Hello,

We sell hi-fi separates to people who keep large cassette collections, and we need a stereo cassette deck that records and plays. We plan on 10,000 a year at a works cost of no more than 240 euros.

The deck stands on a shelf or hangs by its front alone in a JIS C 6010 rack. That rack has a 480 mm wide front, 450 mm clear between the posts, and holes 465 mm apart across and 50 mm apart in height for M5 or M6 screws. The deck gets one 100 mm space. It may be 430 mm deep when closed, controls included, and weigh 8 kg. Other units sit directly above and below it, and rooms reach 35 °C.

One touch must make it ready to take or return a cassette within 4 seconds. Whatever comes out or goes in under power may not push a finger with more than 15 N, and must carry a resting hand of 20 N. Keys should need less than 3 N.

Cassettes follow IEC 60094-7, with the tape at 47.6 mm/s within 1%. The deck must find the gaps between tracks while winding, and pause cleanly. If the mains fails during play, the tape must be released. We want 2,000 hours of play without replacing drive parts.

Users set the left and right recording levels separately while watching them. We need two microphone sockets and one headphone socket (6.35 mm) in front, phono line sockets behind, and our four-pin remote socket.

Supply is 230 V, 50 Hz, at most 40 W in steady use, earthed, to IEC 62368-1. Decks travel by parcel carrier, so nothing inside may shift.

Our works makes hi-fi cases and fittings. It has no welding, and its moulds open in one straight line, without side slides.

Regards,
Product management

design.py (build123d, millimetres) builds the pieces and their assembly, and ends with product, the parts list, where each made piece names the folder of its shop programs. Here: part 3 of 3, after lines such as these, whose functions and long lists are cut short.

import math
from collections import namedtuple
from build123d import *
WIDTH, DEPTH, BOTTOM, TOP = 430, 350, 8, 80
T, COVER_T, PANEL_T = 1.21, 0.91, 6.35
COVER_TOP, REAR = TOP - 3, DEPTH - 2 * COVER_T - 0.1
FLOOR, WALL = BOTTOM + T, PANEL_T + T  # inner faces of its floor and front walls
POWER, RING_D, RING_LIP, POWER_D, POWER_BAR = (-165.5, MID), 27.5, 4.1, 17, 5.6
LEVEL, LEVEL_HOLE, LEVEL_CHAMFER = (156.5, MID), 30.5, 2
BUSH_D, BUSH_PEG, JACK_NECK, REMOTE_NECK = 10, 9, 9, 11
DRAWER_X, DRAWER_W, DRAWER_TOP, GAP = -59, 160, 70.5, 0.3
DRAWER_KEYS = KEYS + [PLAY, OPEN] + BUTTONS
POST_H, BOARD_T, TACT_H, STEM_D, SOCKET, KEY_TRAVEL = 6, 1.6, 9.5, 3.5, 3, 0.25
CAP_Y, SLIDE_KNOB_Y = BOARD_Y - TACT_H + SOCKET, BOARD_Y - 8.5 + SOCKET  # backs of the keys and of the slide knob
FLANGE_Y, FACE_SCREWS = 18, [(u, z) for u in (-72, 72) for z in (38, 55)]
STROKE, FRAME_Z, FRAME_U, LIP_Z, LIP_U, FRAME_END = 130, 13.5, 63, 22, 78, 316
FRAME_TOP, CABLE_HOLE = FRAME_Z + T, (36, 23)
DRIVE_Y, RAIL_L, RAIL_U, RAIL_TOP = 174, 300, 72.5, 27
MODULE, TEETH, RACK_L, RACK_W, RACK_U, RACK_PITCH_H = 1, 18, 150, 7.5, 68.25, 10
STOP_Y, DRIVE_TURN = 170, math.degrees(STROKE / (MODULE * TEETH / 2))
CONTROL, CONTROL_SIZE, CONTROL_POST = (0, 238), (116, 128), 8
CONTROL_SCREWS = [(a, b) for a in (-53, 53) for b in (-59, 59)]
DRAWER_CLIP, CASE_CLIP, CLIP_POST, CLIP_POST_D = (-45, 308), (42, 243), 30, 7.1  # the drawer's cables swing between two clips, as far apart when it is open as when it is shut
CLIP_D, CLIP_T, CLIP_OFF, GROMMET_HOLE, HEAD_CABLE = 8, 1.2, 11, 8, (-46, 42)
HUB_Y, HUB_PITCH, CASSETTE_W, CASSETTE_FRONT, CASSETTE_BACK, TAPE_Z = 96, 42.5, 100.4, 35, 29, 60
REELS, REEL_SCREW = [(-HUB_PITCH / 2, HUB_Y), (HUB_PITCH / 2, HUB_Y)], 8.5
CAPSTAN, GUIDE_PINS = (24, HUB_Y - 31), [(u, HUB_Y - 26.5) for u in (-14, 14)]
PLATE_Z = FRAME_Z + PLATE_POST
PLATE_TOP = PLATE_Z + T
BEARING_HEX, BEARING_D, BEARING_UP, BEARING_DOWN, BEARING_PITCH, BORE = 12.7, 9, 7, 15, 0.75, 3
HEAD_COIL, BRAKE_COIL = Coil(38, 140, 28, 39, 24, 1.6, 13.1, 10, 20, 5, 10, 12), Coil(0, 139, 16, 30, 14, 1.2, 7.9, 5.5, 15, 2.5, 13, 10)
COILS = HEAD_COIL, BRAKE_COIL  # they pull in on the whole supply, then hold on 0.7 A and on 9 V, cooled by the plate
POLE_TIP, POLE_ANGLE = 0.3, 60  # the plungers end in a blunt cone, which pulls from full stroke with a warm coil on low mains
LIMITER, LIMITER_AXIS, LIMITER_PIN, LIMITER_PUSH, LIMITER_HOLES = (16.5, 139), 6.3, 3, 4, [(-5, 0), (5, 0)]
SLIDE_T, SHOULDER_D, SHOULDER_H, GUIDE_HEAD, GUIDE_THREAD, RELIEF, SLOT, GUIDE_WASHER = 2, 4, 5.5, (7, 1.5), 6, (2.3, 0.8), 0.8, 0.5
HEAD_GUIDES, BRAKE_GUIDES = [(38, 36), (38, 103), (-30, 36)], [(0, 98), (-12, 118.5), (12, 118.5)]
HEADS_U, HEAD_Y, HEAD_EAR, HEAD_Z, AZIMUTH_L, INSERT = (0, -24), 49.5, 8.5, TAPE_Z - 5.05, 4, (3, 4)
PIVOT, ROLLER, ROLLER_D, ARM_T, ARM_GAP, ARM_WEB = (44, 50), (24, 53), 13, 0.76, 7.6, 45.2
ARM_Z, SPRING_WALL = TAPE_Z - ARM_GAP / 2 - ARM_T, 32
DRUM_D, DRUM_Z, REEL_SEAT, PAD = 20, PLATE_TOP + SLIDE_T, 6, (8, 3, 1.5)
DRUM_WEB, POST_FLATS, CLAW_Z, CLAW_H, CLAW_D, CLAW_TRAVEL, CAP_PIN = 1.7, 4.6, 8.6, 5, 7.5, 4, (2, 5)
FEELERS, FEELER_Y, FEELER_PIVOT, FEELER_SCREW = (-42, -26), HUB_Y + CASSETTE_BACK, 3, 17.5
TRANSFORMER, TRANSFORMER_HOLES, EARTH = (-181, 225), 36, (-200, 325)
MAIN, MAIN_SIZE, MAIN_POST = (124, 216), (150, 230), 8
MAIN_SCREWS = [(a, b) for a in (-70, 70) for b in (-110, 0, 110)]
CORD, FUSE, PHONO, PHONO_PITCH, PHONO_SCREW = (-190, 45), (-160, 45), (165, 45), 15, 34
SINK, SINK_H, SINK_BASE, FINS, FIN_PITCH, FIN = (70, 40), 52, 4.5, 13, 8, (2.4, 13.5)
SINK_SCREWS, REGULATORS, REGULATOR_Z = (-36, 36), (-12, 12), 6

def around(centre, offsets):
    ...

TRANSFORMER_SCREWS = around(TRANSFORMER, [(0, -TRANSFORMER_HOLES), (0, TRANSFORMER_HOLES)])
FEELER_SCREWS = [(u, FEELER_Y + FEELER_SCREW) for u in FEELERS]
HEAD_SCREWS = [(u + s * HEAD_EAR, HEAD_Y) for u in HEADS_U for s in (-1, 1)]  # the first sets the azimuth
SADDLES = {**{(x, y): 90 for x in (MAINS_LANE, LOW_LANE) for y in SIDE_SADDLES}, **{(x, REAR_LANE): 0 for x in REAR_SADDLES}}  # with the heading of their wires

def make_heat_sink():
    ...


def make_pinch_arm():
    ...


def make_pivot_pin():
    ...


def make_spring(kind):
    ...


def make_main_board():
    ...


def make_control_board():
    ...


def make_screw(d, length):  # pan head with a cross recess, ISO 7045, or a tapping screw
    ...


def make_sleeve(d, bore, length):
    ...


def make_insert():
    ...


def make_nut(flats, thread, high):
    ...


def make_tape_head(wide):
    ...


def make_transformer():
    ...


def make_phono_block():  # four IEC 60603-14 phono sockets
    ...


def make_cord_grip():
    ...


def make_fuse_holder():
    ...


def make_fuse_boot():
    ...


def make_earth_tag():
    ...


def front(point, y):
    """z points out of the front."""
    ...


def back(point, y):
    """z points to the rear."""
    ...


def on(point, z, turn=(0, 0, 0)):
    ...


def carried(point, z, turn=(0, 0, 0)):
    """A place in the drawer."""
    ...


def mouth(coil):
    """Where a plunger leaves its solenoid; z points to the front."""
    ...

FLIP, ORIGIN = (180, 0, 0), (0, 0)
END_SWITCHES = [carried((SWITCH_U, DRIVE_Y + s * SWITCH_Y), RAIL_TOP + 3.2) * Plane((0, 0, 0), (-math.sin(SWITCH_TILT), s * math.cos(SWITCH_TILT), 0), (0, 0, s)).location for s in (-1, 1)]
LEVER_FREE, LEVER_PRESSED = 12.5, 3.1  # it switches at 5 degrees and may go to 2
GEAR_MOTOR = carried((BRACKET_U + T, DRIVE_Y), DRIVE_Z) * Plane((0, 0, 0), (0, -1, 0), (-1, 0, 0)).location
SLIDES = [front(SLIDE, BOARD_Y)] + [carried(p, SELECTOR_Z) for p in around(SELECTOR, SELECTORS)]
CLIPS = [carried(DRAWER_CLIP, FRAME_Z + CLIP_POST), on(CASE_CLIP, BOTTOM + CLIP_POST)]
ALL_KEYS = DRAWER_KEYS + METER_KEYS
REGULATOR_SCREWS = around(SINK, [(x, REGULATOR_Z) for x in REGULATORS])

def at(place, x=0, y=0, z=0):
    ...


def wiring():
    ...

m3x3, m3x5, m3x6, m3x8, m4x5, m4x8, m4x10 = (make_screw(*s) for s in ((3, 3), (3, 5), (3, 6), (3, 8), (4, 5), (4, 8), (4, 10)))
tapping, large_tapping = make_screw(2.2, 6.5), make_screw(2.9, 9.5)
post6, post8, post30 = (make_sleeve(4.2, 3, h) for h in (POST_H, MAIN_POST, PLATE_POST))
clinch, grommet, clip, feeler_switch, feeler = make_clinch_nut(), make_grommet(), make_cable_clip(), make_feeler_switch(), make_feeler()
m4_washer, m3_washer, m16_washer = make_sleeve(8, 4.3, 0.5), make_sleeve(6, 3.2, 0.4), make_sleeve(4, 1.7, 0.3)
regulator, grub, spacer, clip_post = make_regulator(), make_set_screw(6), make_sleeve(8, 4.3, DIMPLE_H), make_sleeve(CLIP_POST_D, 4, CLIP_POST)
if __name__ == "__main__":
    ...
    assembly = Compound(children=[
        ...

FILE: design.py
        *[place * grommet for place in (carried(HEAD_CABLE, PLATE_TOP), front((DRAWER_X + CABLE_HOLE[0], CABLE_HOLE[1]), FLANGE_Y))],  # Grommet
        *[place * Pos(0, 0, -CLIP_POST) * clip_post for place in CLIPS],  # Clip standoff
        *[place * clip for place in CLIPS],  # Cable clip
        *[place * Pos(0, 0, 2 * CLIP_T) * m4x8 for place in CLIPS],  # Clip screw
        carried((HEADS_U[0], HEAD_Y), HEAD_Z) * make_tape_head(11),  # Record and play head-1
        carried((HEADS_U[1], HEAD_Y), HEAD_Z) * make_tape_head(9),  # Erase head-1
        carried(HEAD_SCREWS[0], HEAD_Z - AZIMUTH_L) * make_spring("azimuth"),  # Azimuth spring-1
        carried(HEAD_SCREWS[0], HEAD_Z - AZIMUTH_L) * make_insert(),  # Azimuth insert-1
        carried(HEAD_SCREWS[0], HEAD_Z + 0.8) * make_screw(2, 8),  # Azimuth screw-1
        *[carried(p, HEAD_Z + 0.8) * tapping for p in HEAD_SCREWS[1:]],  # Head screw
        carried(PIVOT, TAPE_Z) * make_pinch_arm(),  # Pinch arm-1
        carried(PIVOT, 2 * TAPE_Z - ARM_Z + 0.2) * make_pivot_pin(),  # Pivot pin-1
        carried(ROLLER, TAPE_Z - 3.6) * make_sleeve(ROLLER_D, 2.05, 7.2),  # Pinch roller-1
        carried(ROLLER, TAPE_Z - 5) * make_sleeve(2, 0, 10),  # Roller pin-1
        front((DRAWER_X + ROLLER[0], TAPE_Z), ARM_WEB) * make_spring("pinch"),  # Pinch spring-1
        *[carried((u, FEELER_Y), PLATE_TOP) * feeler_switch for u in FEELERS],  # Feeler switch
        *[carried((u, FEELER_Y), PLATE_TOP + FEELER_PIVOT) * feeler for u in FEELERS],  # Feeler
        *[carried(p, PLATE_TOP + 2) * m3x5 for p in FEELER_SCREWS],  # Feeler screw
        *[carried(p, FRAME_Z) * post8 for p in around(CONTROL, CONTROL_SCREWS)],  # Standoff
        *[on(p, BOTTOM) * post8 for p in around(MAIN, MAIN_SCREWS)],  # Standoff
        carried(CONTROL, FRAME_Z + CONTROL_POST) * make_control_board(),  # Control board-1
        on(MAIN, BOTTOM + MAIN_POST) * make_main_board(),  # Main board-1
        *[carried(p, FRAME_Z + CONTROL_POST + BOARD_T) * m3x6 for p in around(CONTROL, CONTROL_SCREWS)],  # Board screw
        *[on(p, BOTTOM + MAIN_POST + BOARD_T) * m3x6 for p in around(MAIN, MAIN_SCREWS)],  # Board screw
        on(TRANSFORMER, FLOOR) * make_transformer(),  # Transformer-1
        *[on(p, FLOOR + 1.2) * m4x5 for p in TRANSFORMER_SCREWS],  # Transformer screw
        on(EARTH, FLOOR) * make_earth_tag(),  # Earth tag-1
        on(EARTH, FLOOR + 0.8) * m4_washer,  # Earth washer-1
        on(EARTH, FLOOR + 1.3) * m4x5,  # Earth screw-1
        on((SINK[0], REAR), SINK[1]) * make_heat_sink(),  # Heat sink-1
        *[front((SINK[0] + x, SINK[1]), REAR - T) * m3x6 for x in SINK_SCREWS],  # Sink screw
        front(REGULATOR_SCREWS[0], REAR) * regulator,  # Panel regulator-1
        front(REGULATOR_SCREWS[1], REAR) * regulator,  # Audio regulator-1
        *[front(p, REAR - 2.6) * m3x8 for p in REGULATOR_SCREWS],  # Regulator screw
        back(PHONO, REAR - T) * make_phono_block(),  # Line sockets-1
        *[back((PHONO[0] + s * PHONO_SCREW, PHONO[1]), REAR) * large_tapping for s in (-1, 1)],  # Socket screw
        back(CORD, REAR) * make_cord_grip(),  # Cord grip-1
        back(FUSE, REAR) * make_fuse_holder(),  # Fuse holder-1
        front(FUSE, REAR - T) * make_nut(15, 12, 3),  # Fuse nut-1
        back(FUSE, REAR) * make_fuse_boot(),  # Fuse boot-1
    ])

    def made(name, material, finish, **more):
        return {name: {"folder": name.lower().replace(" ", "_"), "material": material, "finish": finish, **more}}

    def bought(name, what, material, finish, grams, *threads):
        return {name: {"bought": what, "material": material, "finish": finish, "grams": grams, **({"threads": list(threads)} if threads else {})}}

    def thread(d, pitch, z0, z1, male=False, point=ORIGIN):
        return {"male": male, "d": d, "pitch": pitch, "from": [*point, z0], "to": [*point, z1]}

    def coil_threads(coil):
        return [thread(3, 0.5, 0, -coil.steel, point=(0, s * coil.screws / 2)) for s in (-1, 1)]

    def copies(name, last, first=1):
        return [f"{name}-{i}" for i in range(first, last + 1)]

    def ones(*names):
        return [name + "-1" for name in names]

    def put(names, way, travel=30):
        return {"put": names, "from": way, "travel": travel}

    def joint(name, kind, parent, place, axis, span=None, **more):
        return {"name": name, "type": kind, "on": parent, "moves": name, "at": at(place), "axis": axis, **({"range": span} if span else {}), **more}

    X, Y, Z, NX, NY, NZ = [1, 0, 0], [0, 1, 0], [0, 0, 1], [-1, 0, 0], [0, -1, 0], [0, 0, -1]
    STEEL, SILVER, DARK = "galvanised steel DX51D", "#d4d5d7 paint", "#2a2a2c plastic"
    STANDARD = {
        "ISO7045 M4x10": ["Ear screw"], "ISO7045 M4x8": ["Stop screw", "Transit screw", "Clip screw"], "ISO7045 M4x5": ["Cover screw", "Transformer screw", "Earth screw"],
        "ISO7045 M3x8": ["Regulator screw", "Meter screw"], "ISO7045 M3x6": ["Foot screw", "Rail screw", "Board screw", "Sink screw", "Plate screw"],
        "ISO7045 M3x5": ["Panel screw", "Meter board screw", "Stator screw", "Feeler screw", "Tray screw"], "ISO7045 M3x3": ["Solenoid screw", "Leaf screw"],
        "ISO7045 M2x10": ["End switch screw"], "ISO7045 M2x8": ["Azimuth screw"], "ISO7045 M2x5": ["Bracket screw"], "ISO7045 M2x4": ["Reel motor screw"],
        "ISO7045 M2x3": ["Limiter screw"], "ISO7045 M1.6x3": ["Drawer motor screw"], "INSERT M2x4": ["Azimuth insert"],
        "TAPPING 2.2x6.5": ["Key board screw", "Selector board screw", "Rack screw", "Head screw", "Hub screw"], "TAPPING 2.9x9.5": ["Face screw", "Socket screw"],
        "ISO10511 M3": ["Guide nut"], "ISO4035 M3": ["Lock nut"], "ISO7089 M6": ["Clutch washer"], "ISO2338 2x10": ["Roller pin"],
        "STANDOFF M3x6": ["Short standoff"], "STANDOFF M3x8": ["Standoff"], "STANDOFF M3x30": ["Long standoff"], "STANDOFF M4x30": ["Clip standoff"],
        "CLINCH M4": ["Clinch nut"]}
    SWITCH, POT = "rotary mains switch, 2 poles, 250 V 3 A, with detent", "concentric dual potentiometer 2 x 50k log, M10 bush"
    TACT, SLIDER = "surface-mount tact switch with a long round stem, 12 V 50 mA, 2.6 N", "slide switch SP3T, upright lever, through-hole, 2 mm travel, with detent"
    MICRO, GEARED = "microswitch 20 x 10 with a long lever, solder tags, 5 A", "small DC gear motor 12 V 1 W, 60 rpm, 45 mN m rated and 170 at stall, D shaft"
    REEL, WASHER = "flat DC motor 12 V 2 W, 1000 rpm, 10 mN m, D shaft, with a Hall pulse output", "toothed lock washer DIN 6797 "
    LARGE, SMALL = (f"pull solenoid 12 V {rating} at {c.pull} mm, necked plunger with a {POLE_ANGLE} degree cone, frame {c.long} x {c.wide} x {c.high}"
                    for c, rating in zip(COILS, ("12 W, 25 N held and 6.4 N", "5 W, 8 N held and 2 N")))
    LCD, FEEL = "liquid-crystal stereo peak meter module, 2 x 33 segments, backlit, 12 V 1 W", "detector switch with a sprung lever, 12 V 0.1 A"
    PUSH = f"push solenoid 12 V 3 W with return spring, 4 mm stroke, {LIMITER_PIN} mm pin, frame 20 x 12 x 11"
    reels, claws, sliders = ("supply reel", "take-up reel"), ("supply claw", "take-up claw"), ("timer", "noise reduction", "tape type")
    caps = copies("Key", 6) + ones("Play key", "Open key") + copies("Button", 6)
    keys = ["rewind", "stop", "forward", "record", "pause", "mute", "play", "eject", "reset", "memory", "search", "remaining", "peak manual", "peak auto"]
    product = {
        "name": "Stereo cassette deck with motor-driven drawer",
        "yearly": 10000,
        "pieces": {
            **made("Chassis", STEEL, "zinc steel"), **made("Cover", "steel DC01", "#46474a paint"),
            **made("Front panel", "aluminium 6061-T6", "aluminium"), **made("Rack ear", "aluminium 6063-T6", "grey anodised aluminium"),
            **made("Heat sink", "aluminium 6063-T6", "black anodised aluminium"), **made("Rail", "aluminium 6063-T6", "grey anodised aluminium"),
            **made("Rear knob", "aluminium 6061-T6", "aluminium"), **made("Front knob", "aluminium 6061-T6", "aluminium"),
            **made("Power knob", "ABS", "chrome"), **made("Power ring", "acrylic", "white plastic"), **made("Meter bezel", "ABS", "#9a9b9e plastic"),
            **made("Function panel", "ABS", "#b9babd paint"), **made("Window", "acrylic", "#141416 clear plastic"),
            **made("Key", "ABS", SILVER), **made("Play key", "ABS", SILVER), **made("Open key", "ABS", SILVER), **made("Button", "ABS", SILVER),
            **made("Slide knob", "ABS", SILVER), **made("Drawer frame", STEEL, "zinc steel"), **made("Motor bracket", STEEL, "zinc steel"),
            **made("Rack", "acetal (POM)", "white plastic"), **made("Pinion", "PA6", "white plastic"), **made("Clutch hub", "acetal (POM)", "black plastic"),
            **made("Reel claw", "PA6", "black plastic"), **made("Reel cap", "acetal (POM)", "white plastic"),
            **made("Mechanism plate", STEEL, "zinc steel"), **made("Cassette tray", "ABS", DARK), **made("Reel spindle", "acetal (POM)", "white plastic"),
            **made("Capstan", "stainless steel 420", "stainless steel"), **made("Flywheel", "free-cutting steel 11SMnPb30", "zinc steel"),
            **made("Capstan bearing", "brass C360", "brass", threads=[thread(BEARING_D, BEARING_PITCH, 1.1, BEARING_UP, True)]),
            **made("Head base", "PBT-GF30", "grey plastic"), **made("Brake bar", "PBT-GF30", "grey plastic"), **made("Brake pad", "rubber NBR", "black rubber"),
            **made("Guide screw", "cold-heading steel C10C", "zinc steel", threads=[thread(3, 0.5, -RELIEF[1], -GUIDE_THREAD, True)]),
            **made("Pinch arm", STEEL, "zinc steel"), **made("Pivot pin", "cold-heading steel C10C", "zinc steel"),

            **made("Cassette spring", "stainless spring steel 301", "stainless steel", flexible=True), **made("Head spring", "spring steel", "steel"),

            **made("Return spring", "spring steel", "steel"), **made("Pinch spring", "spring steel", "steel"), **made("Azimuth spring", "spring steel", "steel"),
            **made("Clutch spring", "spring steel", "steel"), **made("Guide spring", "spring steel", "steel"), **made("Claw spring", "spring steel", "steel"),
            **made("Main board", "FR4", "green plastic"), **made("Control board", "FR4", "green plastic"),
            **made("Key board", "FR4", "black plastic"), **made("Meter board", "FR4", "green plastic"), **made("Selector board", "FR4", "green plastic"),
            **{name: {"bought": size} for size, names in STANDARD.items() for name in names},
            **bought("Foot", "rubber foot 15 x 8, screw hole M3, 5 kg", "rubber", "black rubber", 2),
            **bought("Mains switch", SWITCH, "PBT-GF30 V0", DARK, 18, thread(BUSH_D, 0.75, 0, 4.3, True)), **bought("Switch shaft", SWITCH, "PA6", DARK, 1),
            **bought("Level control", POT, "steel", "zinc steel", 35, thread(BUSH_D, 0.75, 0, 4.3, True)),
            **bought("Outer shaft", POT, "brass", "brass", 4), **bought("Inner shaft", POT, "brass", "brass", 7),
            **bought("Bush nut", "panel nut M10 x 0.75", "brass", "nickel", 2, thread(BUSH_D, 0.75, 0, 2.4)),
            **bought("Jack", "jack socket 6.35 mm, stereo, with a break contact, insulated M9 neck", "PA6", "black plastic", 8, thread(JACK_NECK, 0.75, 0, WALL, True)),
            **bought("Jack nut", "ferrule nut M9 x 0.75", "brass", "chrome", 1.5, thread(JACK_NECK, 0.75, 0, PANEL_T + 0.2)),
            **bought("Remote socket", "round panel socket, 4 pins, M11 neck", "PA6", "black plastic", 4, thread(REMOTE_NECK, 0.75, 0, WALL, True)),
            **bought("Remote nut", "ferrule nut M11 x 0.75", "brass", "chrome", 2, thread(REMOTE_NECK, 0.75, 0, PANEL_T + 0.2)),
            **bought("Power lamp", "pilot lamp 12 V 40 mA in a push-in sleeve", "rubber", "white plastic", 0.5),
            **bought("Light pipe", "round light pipe 3 mm", "PC", "white plastic", 0.1),
            **bought("Meter", LCD, "ABS", "#6c6e70 plastic", 90), **bought("Meter glass", LCD, "glass", "#eef0ea plastic", 5),
            **bought("Key switch", TACT, "PA6", "black plastic", 0.25), **bought("Key stem", TACT, "acetal (POM)", "black plastic", 0.1),
            **bought("Slide switch", SLIDER, "steel", "blackened steel", 0.5), **bought("Slide lever", SLIDER, "acetal (POM)", "black plastic", 0.05),
            **bought("End switch", MICRO, "PBT", "black plastic", 1.6), **bought("End lever", MICRO, "stainless steel 301", "stainless steel", 0.15),
            **bought("Drawer motor", GEARED, "steel", "zinc steel", 8.5, *[thread(1.6, 0.35, 0, -1.5, point=(x, 0)) for x in (-4.5, 4.5)]),
            **bought("Drawer motor shaft", GEARED, "steel", "steel", 0.7),
            **bought("Reel motor", REEL, "steel", "zinc steel", 35, *[thread(2, 0.4, 0, -3.5, point=(0, s * REEL_SCREW)) for s in (-1, 1)]),
            **bought("Reel shaft", REEL, "steel", "steel", 0.7),
            **bought("Stator", "flat brushless motor stator 12 V 2 W, four coils, with two Hall sensors and speed pickup", "copper", "copper", 18),
            **bought("Rotor magnet", "ferrite ring magnet 40 x 18 x 3, six poles", "ferrite", "dark grey plastic", 15),
            **bought("Head solenoid", LARGE, "steel", "zinc steel", 95, *coil_threads(HEAD_COIL)), **bought("Head plunger", LARGE, "steel", "nickel", 21),
            **bought("Brake solenoid", SMALL, "steel", "zinc steel", 25, *coil_threads(BRAKE_COIL)), **bought("Brake plunger", SMALL, "steel", "nickel", 6),
            **bought("Limiter", PUSH, "steel", "zinc steel", 10, *[thread(2, 0.4, 0, 1, point=p) for p in LIMITER_HOLES]), **bought("Limiter pin", PUSH, "steel", "nickel", 2.6),
            **bought("Capstan bush", "sintered bronze bush 3 x 6 x 6", "sintered bronze SINT-A50, oil-soaked", "bronze", 0.85),
            **bought("Bearing nut", "panel nut M9 x 0.75", "brass", "nickel", 0.7, thread(BEARING_D, BEARING_PITCH, 0, 2)),
            **bought("Oil washer", "push-on oil washer 6 x 2.9 x 0.5", "PA6", "white plastic", 0.012), **bought("Guide washer", "plain washer 8 x 4.3 x 0.5", "PTFE", "white plastic", 0.04),
            **bought("Record and play head", "stereo cassette record and play head, 100 mH", "permalloy", "chrome", 6),
            **bought("Erase head", "cassette erase head, 0.5 mH", "ferrite", "black plastic", 3),
            **bought("Pinch roller", "pinch roller 13 x 7.2, brass bush", "rubber", "black rubber", 1.3),
            **bought("Feeler switch", FEEL, "PA6", "black plastic", 1.5), **bought("Feeler", FEEL, "acetal (POM)", "white plastic", 0.1),
            **bought("Transformer", "safety isolating mains transformer EI60, 230 V to 15 V, 35 VA, with thermal fuse and sleeved primary leads", "steel", "dark grey paint", 700),
            **bought("Panel regulator", "voltage regulator 7812, TO-220 insulated, 12 V 1.5 A", "epoxy", "black plastic", 2),
            **bought("Audio regulator", "voltage regulator 7812, TO-220 insulated, 12 V 1.5 A", "epoxy", "black plastic", 2),
            **bought("Line sockets", "block of four phono sockets", "PA6", "nickel", 14),
            **bought("Cord grip", "snap-in cord grip for a 6.8 mm mains cord", "PA6", "black plastic", 1.4),
            **bought("Fuse holder", "panel fuse holder with two flats and fuse 5 x 20, T 315 mA 250 V", "PBT-GF30 V0", "black plastic", 6, thread(12, 1, 0, -8, True)),
            **bought("Fuse nut", "panel nut M12 x 1", "PA6", "black plastic", 0.5, thread(12, 1, 0, 3)),
            **bought("Earth tag", "ring terminal M4 for the earth wire", "brass", "tinned", 0.6),
            **bought("Earth washer", WASHER + "M4", "spring steel", "zinc steel", 0.13), **bought("Cover washer", WASHER + "M4", "spring steel", "zinc steel", 0.13),
            **bought("Solenoid washer", WASHER + "M3", "spring steel", "zinc steel", 0.06), **bought("Ear spacer", "round spacer 8 x 4.3 x 2.5", "steel", "zinc steel", 0.7),
            **bought("Drawer motor washer", "plain washer 4 x 1.7 x 0.3", "steel", "zinc steel", 0.02),
            **bought("Hub washer", "wide washer 9 x 3.2 x 0.8, ISO 7093", "steel", "zinc steel", 0.35),
            **bought("Knob screw", "nylon-tipped set screw M3 x 6", "steel", "blackened steel", 0.2, thread(3, 0.5, 0, -5.25, True)),
            **bought("Thrust screw", "nylon-tipped set screw M3 x 5", "steel", "blackened steel", 0.2, thread(3, 0.5, 0, -4.25, True)),
            **bought("Switch boot", "insulating boot for a mains switch", "silicone", "black rubber", 3.3),
            **bought("Fuse boot", "insulating boot for a fuse holder", "silicone", "black rubber", 1),
            **bought("Wire saddle", "push-in wire saddle for a 4.8 mm hole", "PA6", "white plastic", 0.5),
            **bought("Grommet", "rubber grommet for an 8 mm hole, 8 x 5, 1 mm panel", "rubber", "black rubber", 0.5),
            **bought("Cable clip", "cable clip for a bundle of 8 mm, M4 hole", "PA6", "black plastic", 0.75),
        },
        "bodies": {
            "frame": ones("Chassis"),
            "drawer": ones("Drawer frame", "Function panel", "Window", "Key board", "Selector board", "Rack", "Mechanism plate", "Cassette tray", "Stator",
                           "Thrust screw", "Lock nut", "Capstan bearing", "Bearing nut", "Control board", "Head solenoid", "Brake solenoid", "Limiter", "Head spring",
                           "Return spring", "Cassette spring", "Leaf screw", "Clip standoff", "Cable clip", "Clip screw")
            + [c for name, n in (("Key board screw", 6), ("Key switch", 11), ("Slide switch", 3), ("Face screw", 4), ("Rack screw", 3), ("Long standoff", 4), ("Plate screw", 4),
                                 ("Tray screw", 4), ("Selector board screw", 2), ("Stator screw", 2), ("Capstan bush", 2), ("Reel motor", 2), ("Reel motor screw", 4),
                                 ("Solenoid washer", 4), ("Solenoid screw", 4), ("Limiter screw", 2), ("Grommet", 2), ("Guide screw", 6), ("Guide nut", 6), ("Guide washer", 3),
                                 ("Guide spring", 3), ("Feeler switch", 2), ("Feeler screw", 2), ("Standoff", 4), ("Board screw", 4)) for c in copies(name, n)],
            "power": ones("Switch shaft", "Power knob"), "left level": ones("Outer shaft", "Rear knob", "Knob screw"),
            "right level": ones("Inner shaft", "Front knob") + ["Knob screw-2"],
            **{name: [f"Slide lever-{i}", f"Slide knob-{i}"] for i, name in enumerate(sliders, 1)},
            "drawer drive": ones("Drawer motor shaft", "Clutch hub", "Pinion", "Clutch washer", "Clutch spring", "Hub washer", "Hub screw"),
            "open switch": ["End lever-1"], "shut switch": ["End lever-2"], "capstan": ones("Capstan", "Flywheel", "Rotor magnet", "Oil washer"),
            **{name: [f"{piece}-{i}" for piece in ("Reel shaft", "Reel spindle", "Claw spring", "Reel cap")] for i, name in enumerate(reels, 1)},
            **{name: [f"Reel claw-{i}"] for i, name in enumerate(claws, 1)}, "limiter": ones("Limiter pin"),
            "head base": ones("Head base", "Head plunger", "Record and play head", "Erase head", "Azimuth insert", "Azimuth spring", "Azimuth screw", "Pivot pin", "Pinch spring")
            + copies("Head screw", 3),
            "pinch arm": ones("Pinch arm", "Roller pin"), "pinch roller": ones("Pinch roller"),
            "brake": ones("Brake bar", "Brake plunger") + copies("Brake pad", 2), "tab feeler": ["Feeler-1"], "cassette feeler": ["Feeler-2"],
            **{name: [cap, stem] for name, cap, stem in zip(keys, caps, copies("Key stem", 14))},
        },
        "joins": [
            *[[c, "Chassis-1", "press"] for c in copies("Short standoff", 3) + copies("Standoff", 10, 5) + copies("Clinch nut", 12) + ["Clip standoff-2", "Power lamp-1"]],
            *[[c, "Drawer frame-1", "press"] for c in copies("Long standoff", 4) + copies("Standoff", 4) + ones("Clip standoff")],
            *[[cap, stem, "press"] for cap, stem in zip(caps, copies("Key stem", 14))],
            *[[c, "Key board-1", "solder"] for c in copies("Key switch", 11) + ones("Slide switch")],
            *[[c, "Meter board-1", "solder"] for c in copies("Key switch", 14, 12)],
            *[[c, "Selector board-1", "solder"] for c in copies("Slide switch", 3, 2)], *[[f"Slide knob-{i}", f"Slide lever-{i}", "press"] for i in (1, 2, 3)],
            *[[f"Reel spindle-{i}", f"{piece}-{i}", "press"] for i in (1, 2) for piece in ("Reel shaft", "Reel cap")],
            *[[c, "Brake bar-1", "glue"] for c in copies("Brake pad", 2)], *[[c, "Capstan bearing-1", "press"] for c in copies("Capstan bush", 2)],
            *[ones(a, b) + ["press"] for a, b in (("Power knob", "Switch shaft"), ("Clutch hub", "Drawer motor shaft"), ("Flywheel", "Capstan"), ("Oil washer", "Capstan"),
                                                  ("Pivot pin", "Head base"), ("Azimuth insert", "Head base"), ("Roller pin", "Pinch arm"),
                                                  ("Switch boot", "Mains switch"), ("Fuse boot", "Fuse holder"))],
            *[ones(a, b) + ["glue"] for a, b in (("Window", "Function panel"), ("Power ring", "Front panel"), ("Light pipe", "Front panel"), ("Rotor magnet", "Flywheel"))],
            ones("Cord grip", "Chassis") + ["snap"], ones("Grommet", "Mechanism plate") + ["snap"], ["Grommet-2", "Drawer frame-1", "snap"],
            *[[c, "Chassis-1", "snap"] for c in copies("Wire saddle", len(SADDLES))],
        ],
        "joints": [
            joint("drawer", "slide", "frame", carried((0, DRIVE_Y), LIP_Z), NY, [0, STROKE]),
            joint("drawer drive", "hinge", "frame", GEAR_MOTOR, NX, [0, DRIVE_TURN]),
            *[joint(name, "hinge", "frame", place * Pos(-8.6, 7.6), [0, 0, -s], [a - LEVER_FREE, a - 2])
              for name, place, s, a in zip(("open switch", "shut switch"), END_SWITCHES, (-1, 1), (LEVER_FREE, LEVER_PRESSED))],
            joint("power", "hinge", "frame", front(POWER, 0), Y, [-30, 0], holds_by=ones("Mains switch", "Switch shaft")),
            joint("left level", "hinge", "frame", front(LEVEL, 0), Y, [-150, 150], holds_by=ones("Level control", "Outer shaft")),
            joint("right level", "hinge", "frame", front(LEVEL, 0), Y, [-150, 150], holds_by=ones("Level control", "Inner shaft")),
            *[joint(name, "slide", "drawer", place, X, [-2, 2], holds_by=[f"Slide switch-{i}", f"Slide lever-{i}"]) for i, (name, place) in enumerate(zip(sliders, SLIDES), 1)],
            *[joint(name, "slide", "drawer" if p in DRAWER_KEYS else "frame", front(p, CAP_Y), Y, [0, KEY_TRAVEL]) for name, p in zip(keys, ALL_KEYS)],
            joint("capstan", "hinge", "drawer", carried(CAPSTAN, PLATE_Z), Z),
            *[joint(name, "hinge", "drawer", carried(p, PLATE_Z), Z, after={"brake": BRAKE_COIL.pull}) for name, p in zip(reels, REELS)],
            *[joint(name, "slide", reel, carried(p, DRUM_Z + CLAW_Z), NZ, [0, CLAW_TRAVEL]) for name, reel, p in zip(claws, reels, REELS)],
            joint("limiter", "slide", "drawer", carried(LIMITER, PLATE_TOP + LIMITER_AXIS), X, [0, LIMITER_PUSH]),
            joint("head base", "slide", "drawer", carried(HEAD_GUIDES[0], PLATE_TOP), Y, [0, HEAD_COIL.pull]),
            joint("brake", "slide", "drawer", carried(BRAKE_GUIDES[0], PLATE_TOP), Y, [0, BRAKE_COIL.pull]),
            joint("pinch arm", "hinge", "head base", carried(PIVOT, TAPE_Z), Z, [0, 4]),
            joint("pinch roller", "hinge", "pinch arm", carried(ROLLER, TAPE_Z), Z),
            *[joint(name, "hinge", "drawer", carried((u, FEELER_Y), PLATE_TOP + FEELER_PIVOT), NX, [0, 8]) for name, u in zip(("tab feeler", "cassette feeler"), FEELERS)],
        ],
        "stops": [*[{"joint": "drawer", "at": end, "between": ones("Drawer frame", "Stop screw")} for end in (0, STROKE)],
                  {"joint": "head base", "at": 0, "between": ones("Head base", "Guide screw")},
                  {"joint": "head base", "at": HEAD_COIL.pull, "between": ones("Head plunger", "Head solenoid")},
                  {"joint": "brake", "at": 0, "between": ones("Brake pad", "Reel spindle")},
                  {"joint": "brake", "at": BRAKE_COIL.pull, "between": ones("Brake plunger", "Brake solenoid")},
                  *[{"joint": name, "at": end, "between": [f"Reel claw-{i}", f"{piece}-{i}"]}
                    for i, name in enumerate(claws, 1) for end, piece in ((0, "Reel cap"), (CLAW_TRAVEL, "Reel spindle"))],
                  {"joint": "pinch arm", "at": 0, "between": ones("Pinch arm", "Head base")}],
        "couples": [{"follows": "drawer", "drive": "drawer drive", "ratio": math.radians(MODULE * TEETH / 2), "between": ones("Rack", "Pinion")}],
        "followers": [{"joint": "pinch arm", "between": ones("Pinch roller", "Capstan"), "toward": -1},
                      {"joint": "open switch", "between": ["End lever-1", "Rack-1"], "toward": -1},
                      {"joint": "shut switch", "between": ["End lever-2", "Rack-1"], "toward": -1}],
        "springs": [*[{"copy": copy, "from": ["drawer", at(mouth(coil))], "to": [body, at(mouth(coil), z=coil.spring)]}
                      for copy, body, coil in zip(ones("Head spring", "Return spring"), ("head base", "brake"), COILS)],
                    *[{"copy": copy, "from": [reel, at(carried(p, DRUM_Z + DRUM_WEB))], "to": [name, at(carried(p, DRUM_Z + CLAW_Z))]}
                      for copy, reel, name, p in zip(copies("Claw spring", 2), reels, claws, REELS)],
                    {"copy": "Pinch spring-1", "from": ["head base", [DRAWER_X + ROLLER[0], SPRING_WALL, TAPE_Z]], "to": ["pinch arm", [DRAWER_X + ROLLER[0], ARM_WEB, TAPE_Z]]}],
        "cables": wiring(),
        "order": [  # coil springs are held short while they go in, and the wires are laid along the way
            put(ones("Chassis"), Z), put(copies("Short standoff", 3), NY), put(copies("Standoff", 10, 5) + ["Clip standoff-2"] + copies("Clinch nut", 9, 7), NZ, 35),
            put(copies("Clinch nut", 3), X), put(copies("Clinch nut", 6, 4), NX), put(copies("Clinch nut", 12, 10) + copies("Wire saddle", len(SADDLES)), Z),
            put(copies("Foot", 4) + ones("Transit screw"), NZ), put(copies("Foot screw", 4), NZ),
            put(ones("Mains switch", "Switch shaft"), Y), put(ones("Level control", "Outer shaft", "Inner shaft"), Y), put(copies("Bush nut", 2), NY), put(ones("Switch boot"), Y),
            put(copies("Jack", 3) + ones("Remote socket", "Power lamp"), Y), put(copies("Jack nut", 3) + ones("Remote nut"), NY),
            {"group": "meter keys", "steps": [put(ones("Meter board"), Y), *[put([f"Key switch-{i}", f"Key stem-{i}"], NY) for i in range(12, 15)]]},
            put(["@meter keys"], Y), put(copies("Meter board screw", 3), Y),
            put(ones("Meter bezel"), Y), put(ones("Meter", "Meter glass"), Y), put(copies("Meter screw", 4), Y),
            put(copies("Button", 6, 4), NY), put(ones("Front panel"), NY), put(copies("Panel screw", 8), Y), put(ones("Power knob", "Light pipe", "Rear knob"), NY),
            put(ones("Power ring", "Front knob"), NY), put(copies("Knob screw", 2), NZ),
            put(ones("Heat sink", "Cord grip", "Fuse holder"), Y, 40), put(copies("Sink screw", 2) + ones("Panel regulator", "Audio regulator", "Line sockets", "Fuse nut"), NY, 40),
            put(copies("Regulator screw", 2) + ones("Fuse boot"), NY), put(copies("Socket screw", 2), Y),
            *[{"put": [copy], "path": [[x, 0, 0], [0, 0, 80]]} for copy, x in zip(copies("Rail", 2), (4, -4))],
            put(ones("Transformer", "Earth tag", "Main board"), Z, 80), put(ones("Earth washer"), Z, 80),
            put(copies("Transformer screw", 2) + ones("Earth screw") + copies("Board screw", 10, 5) + copies("Rail screw", 6), Z, 80),
            {"group": "transport", "steps": [
                put(ones("Mechanism plate"), Z),
                {"group": "bearing", "steps": [put(ones("Capstan bearing"), Z), put(["Capstan bush-1"], Z), put(["Capstan bush-2"], NZ)]},
                put(["@bearing"], NZ), put(ones("Bearing nut"), Z), put(ones("Limiter", "Limiter pin"), Z), put(copies("Limiter screw", 2), NZ),
                *[put(ones(f"{name} solenoid", f"{name} plunger"), NZ) for name in ("Head", "Brake")], put(copies("Solenoid washer", 4) + ones("Grommet"), Z),
                put(copies("Solenoid screw", 4), Z), put(ones("Head spring", "Return spring"), NY, 18),
                {"group": "brake", "steps": [put(ones("Brake bar"), Z), put(copies("Brake pad", 2), NY)]}, put(["@brake"], Z),
                {"group": "base", "steps": [put(ones("Head base"), Z), put(ones("Azimuth insert"), Z)]}, put(["@base"], Z),
                put(copies("Guide washer", 3), Z), put(copies("Guide spring", 3), Z), put(copies("Guide screw", 6), Z), put(copies("Guide nut", 6), NZ),
                *[put([f"Reel motor-{i}", f"Reel shaft-{i}"], NZ) for i in (1, 2)], put(copies("Reel motor screw", 4), Z),
                *[put(copies(piece, 2), Z) for piece in ("Reel spindle", "Claw spring", "Reel claw", "Reel cap")], put(ones("Azimuth spring", "Cassette spring"), Z),
                put(ones("Record and play head", "Erase head"), Z), put(ones("Azimuth screw") + copies("Head screw", 3), Z),
                {"group": "pinch", "steps": [put(ones("Pinch arm"), Z), put(ones("Pinch roller"), Y), put(ones("Roller pin"), Z)]},
                put(["@pinch"], Z), put(ones("Pivot pin"), Z), put(ones("Pinch spring"), Z),
                *[put([f"Feeler switch-{i}", f"Feeler-{i}"], Z) for i in (1, 2)], put(copies("Feeler screw", 2) + ones("Leaf screw"), Z),
                {"group": "rotor", "steps": [put(ones("Capstan"), Z), put(ones("Flywheel"), Z, 50), put(ones("Rotor magnet"), NZ)]}, put(["@rotor"], NZ, 50),
                put(ones("Oil washer"), Z)]},
            {"group": "face", "steps": [
                put(ones("Function panel"), Y), put(ones("Window"), Y),
                {"group": "key board", "steps": [put(ones("Key board"), Y), put(ones("Slide switch", "Slide lever"), NY),
                                                 *[put([f"Key switch-{i}", f"Key stem-{i}"], NY) for i in range(1, 12)], put(caps[:11] + ones("Slide knob"), NY)]},
                put(["@key board"], Y), put(copies("Key board screw", 6), Y)]},
            {"group": "tray", "steps": [
                put(ones("Cassette tray"), Z),
                {"group": "selectors", "steps": [put(ones("Selector board"), Z), *[put([f"Slide switch-{i}", f"Slide lever-{i}"], Z) for i in (2, 3)], put(copies("Slide knob", 3, 2), Z)]},
                put(["@selectors"], NZ, 50), put(copies("Selector board screw", 2), NZ, 40)]},
            {"group": "drawer", "steps": [
                put(ones("Drawer frame"), Z), put(copies("Long standoff", 4) + copies("Standoff", 4) + ones("Clip standoff"), NZ, 35), put(["Grommet-2"], NY),
                put(["@face"], NY), put(copies("Face screw", 4), Y),
                put(ones("Rack", "Stator", "Control board"), Z), put(copies("Rack screw", 3) + ones("Thrust screw"), NZ), put(ones("Lock nut"), NZ),
                put(copies("Stator screw", 2) + copies("Board screw", 4), Z), put(["@transport"], Z, 60), put(copies("Plate screw", 4), Z),
                put(["@tray"], Z, 50), put(copies("Tray screw", 4), Z)]},
            put(["@drawer"], NY, DEPTH), put(ones("Stop screw"), NZ), put(copies("Cable clip", 2), Z, 50), put(copies("Clip screw", 2), Z, 50),
            {"group": "clutch", "steps": [put(ones(piece), NX) for piece in ("Clutch hub", "Pinion", "Clutch washer", "Clutch spring", "Hub washer", "Hub screw")]},
            {"group": "drive", "steps": [put(ones("Motor bracket"), Z), put(ones("Drawer motor", "Drawer motor shaft"), X), put(copies("Drawer motor washer", 2), NX),
                                         put(copies("Drawer motor screw", 2), NX), put(["@clutch"], NX)]},
            put(["@drive"], Z, 60), put(copies("Bracket screw", 2), Z, 60),
            *[put([f"End switch-{i}", f"End lever-{i}"], Z, 60) for i in (1, 2)], put(copies("End switch screw", 4), Z, 60),
            put(ones("Cover"), Z, 80), put(copies("Ear spacer", 2) + ones("Cover washer"), NX), put(copies("Ear spacer", 4, 3) + ["Cover washer-2"], X),
            put(ones("Rack ear", "Cover screw"), NX), put(["Rack ear-2", "Cover screw-2"], X),
            put(copies("Ear screw", 2), NX), put(copies("Ear screw", 4, 3), X),
        ],
        "show": [
            {"light": True, "seconds": 0.3}, {"move": {"eject": KEY_TRAVEL}, "seconds": 0.2},
            {"move": {"eject": 0, "drawer drive": DRIVE_TURN}, "seconds": 1.8},
            {"move": {"play": KEY_TRAVEL, "head base": HEAD_COIL.pull, "brake": BRAKE_COIL.pull}, "seconds": 0.4},
            {"move": {"play": 0, "capstan": 2750, "pinch roller": -630, "supply reel": 190, "take-up reel": 330, "left level": 60, "right level": 60}, "seconds": 1.5, "steady": True},
            {"move": {"head base": 0, "brake": 0}, "seconds": 0.3}, {"move": {"drawer drive": 0}, "seconds": 1.8},
        ],
        "spec": {"size": [480, 386, TOP], "volts": 230, "watts": 35,
                 "work": [{"drive": "drawer drive", "by": "motor", "out": "drawer", "travel": STROKE, "newtons": 4, "rated": 45}]},
    }
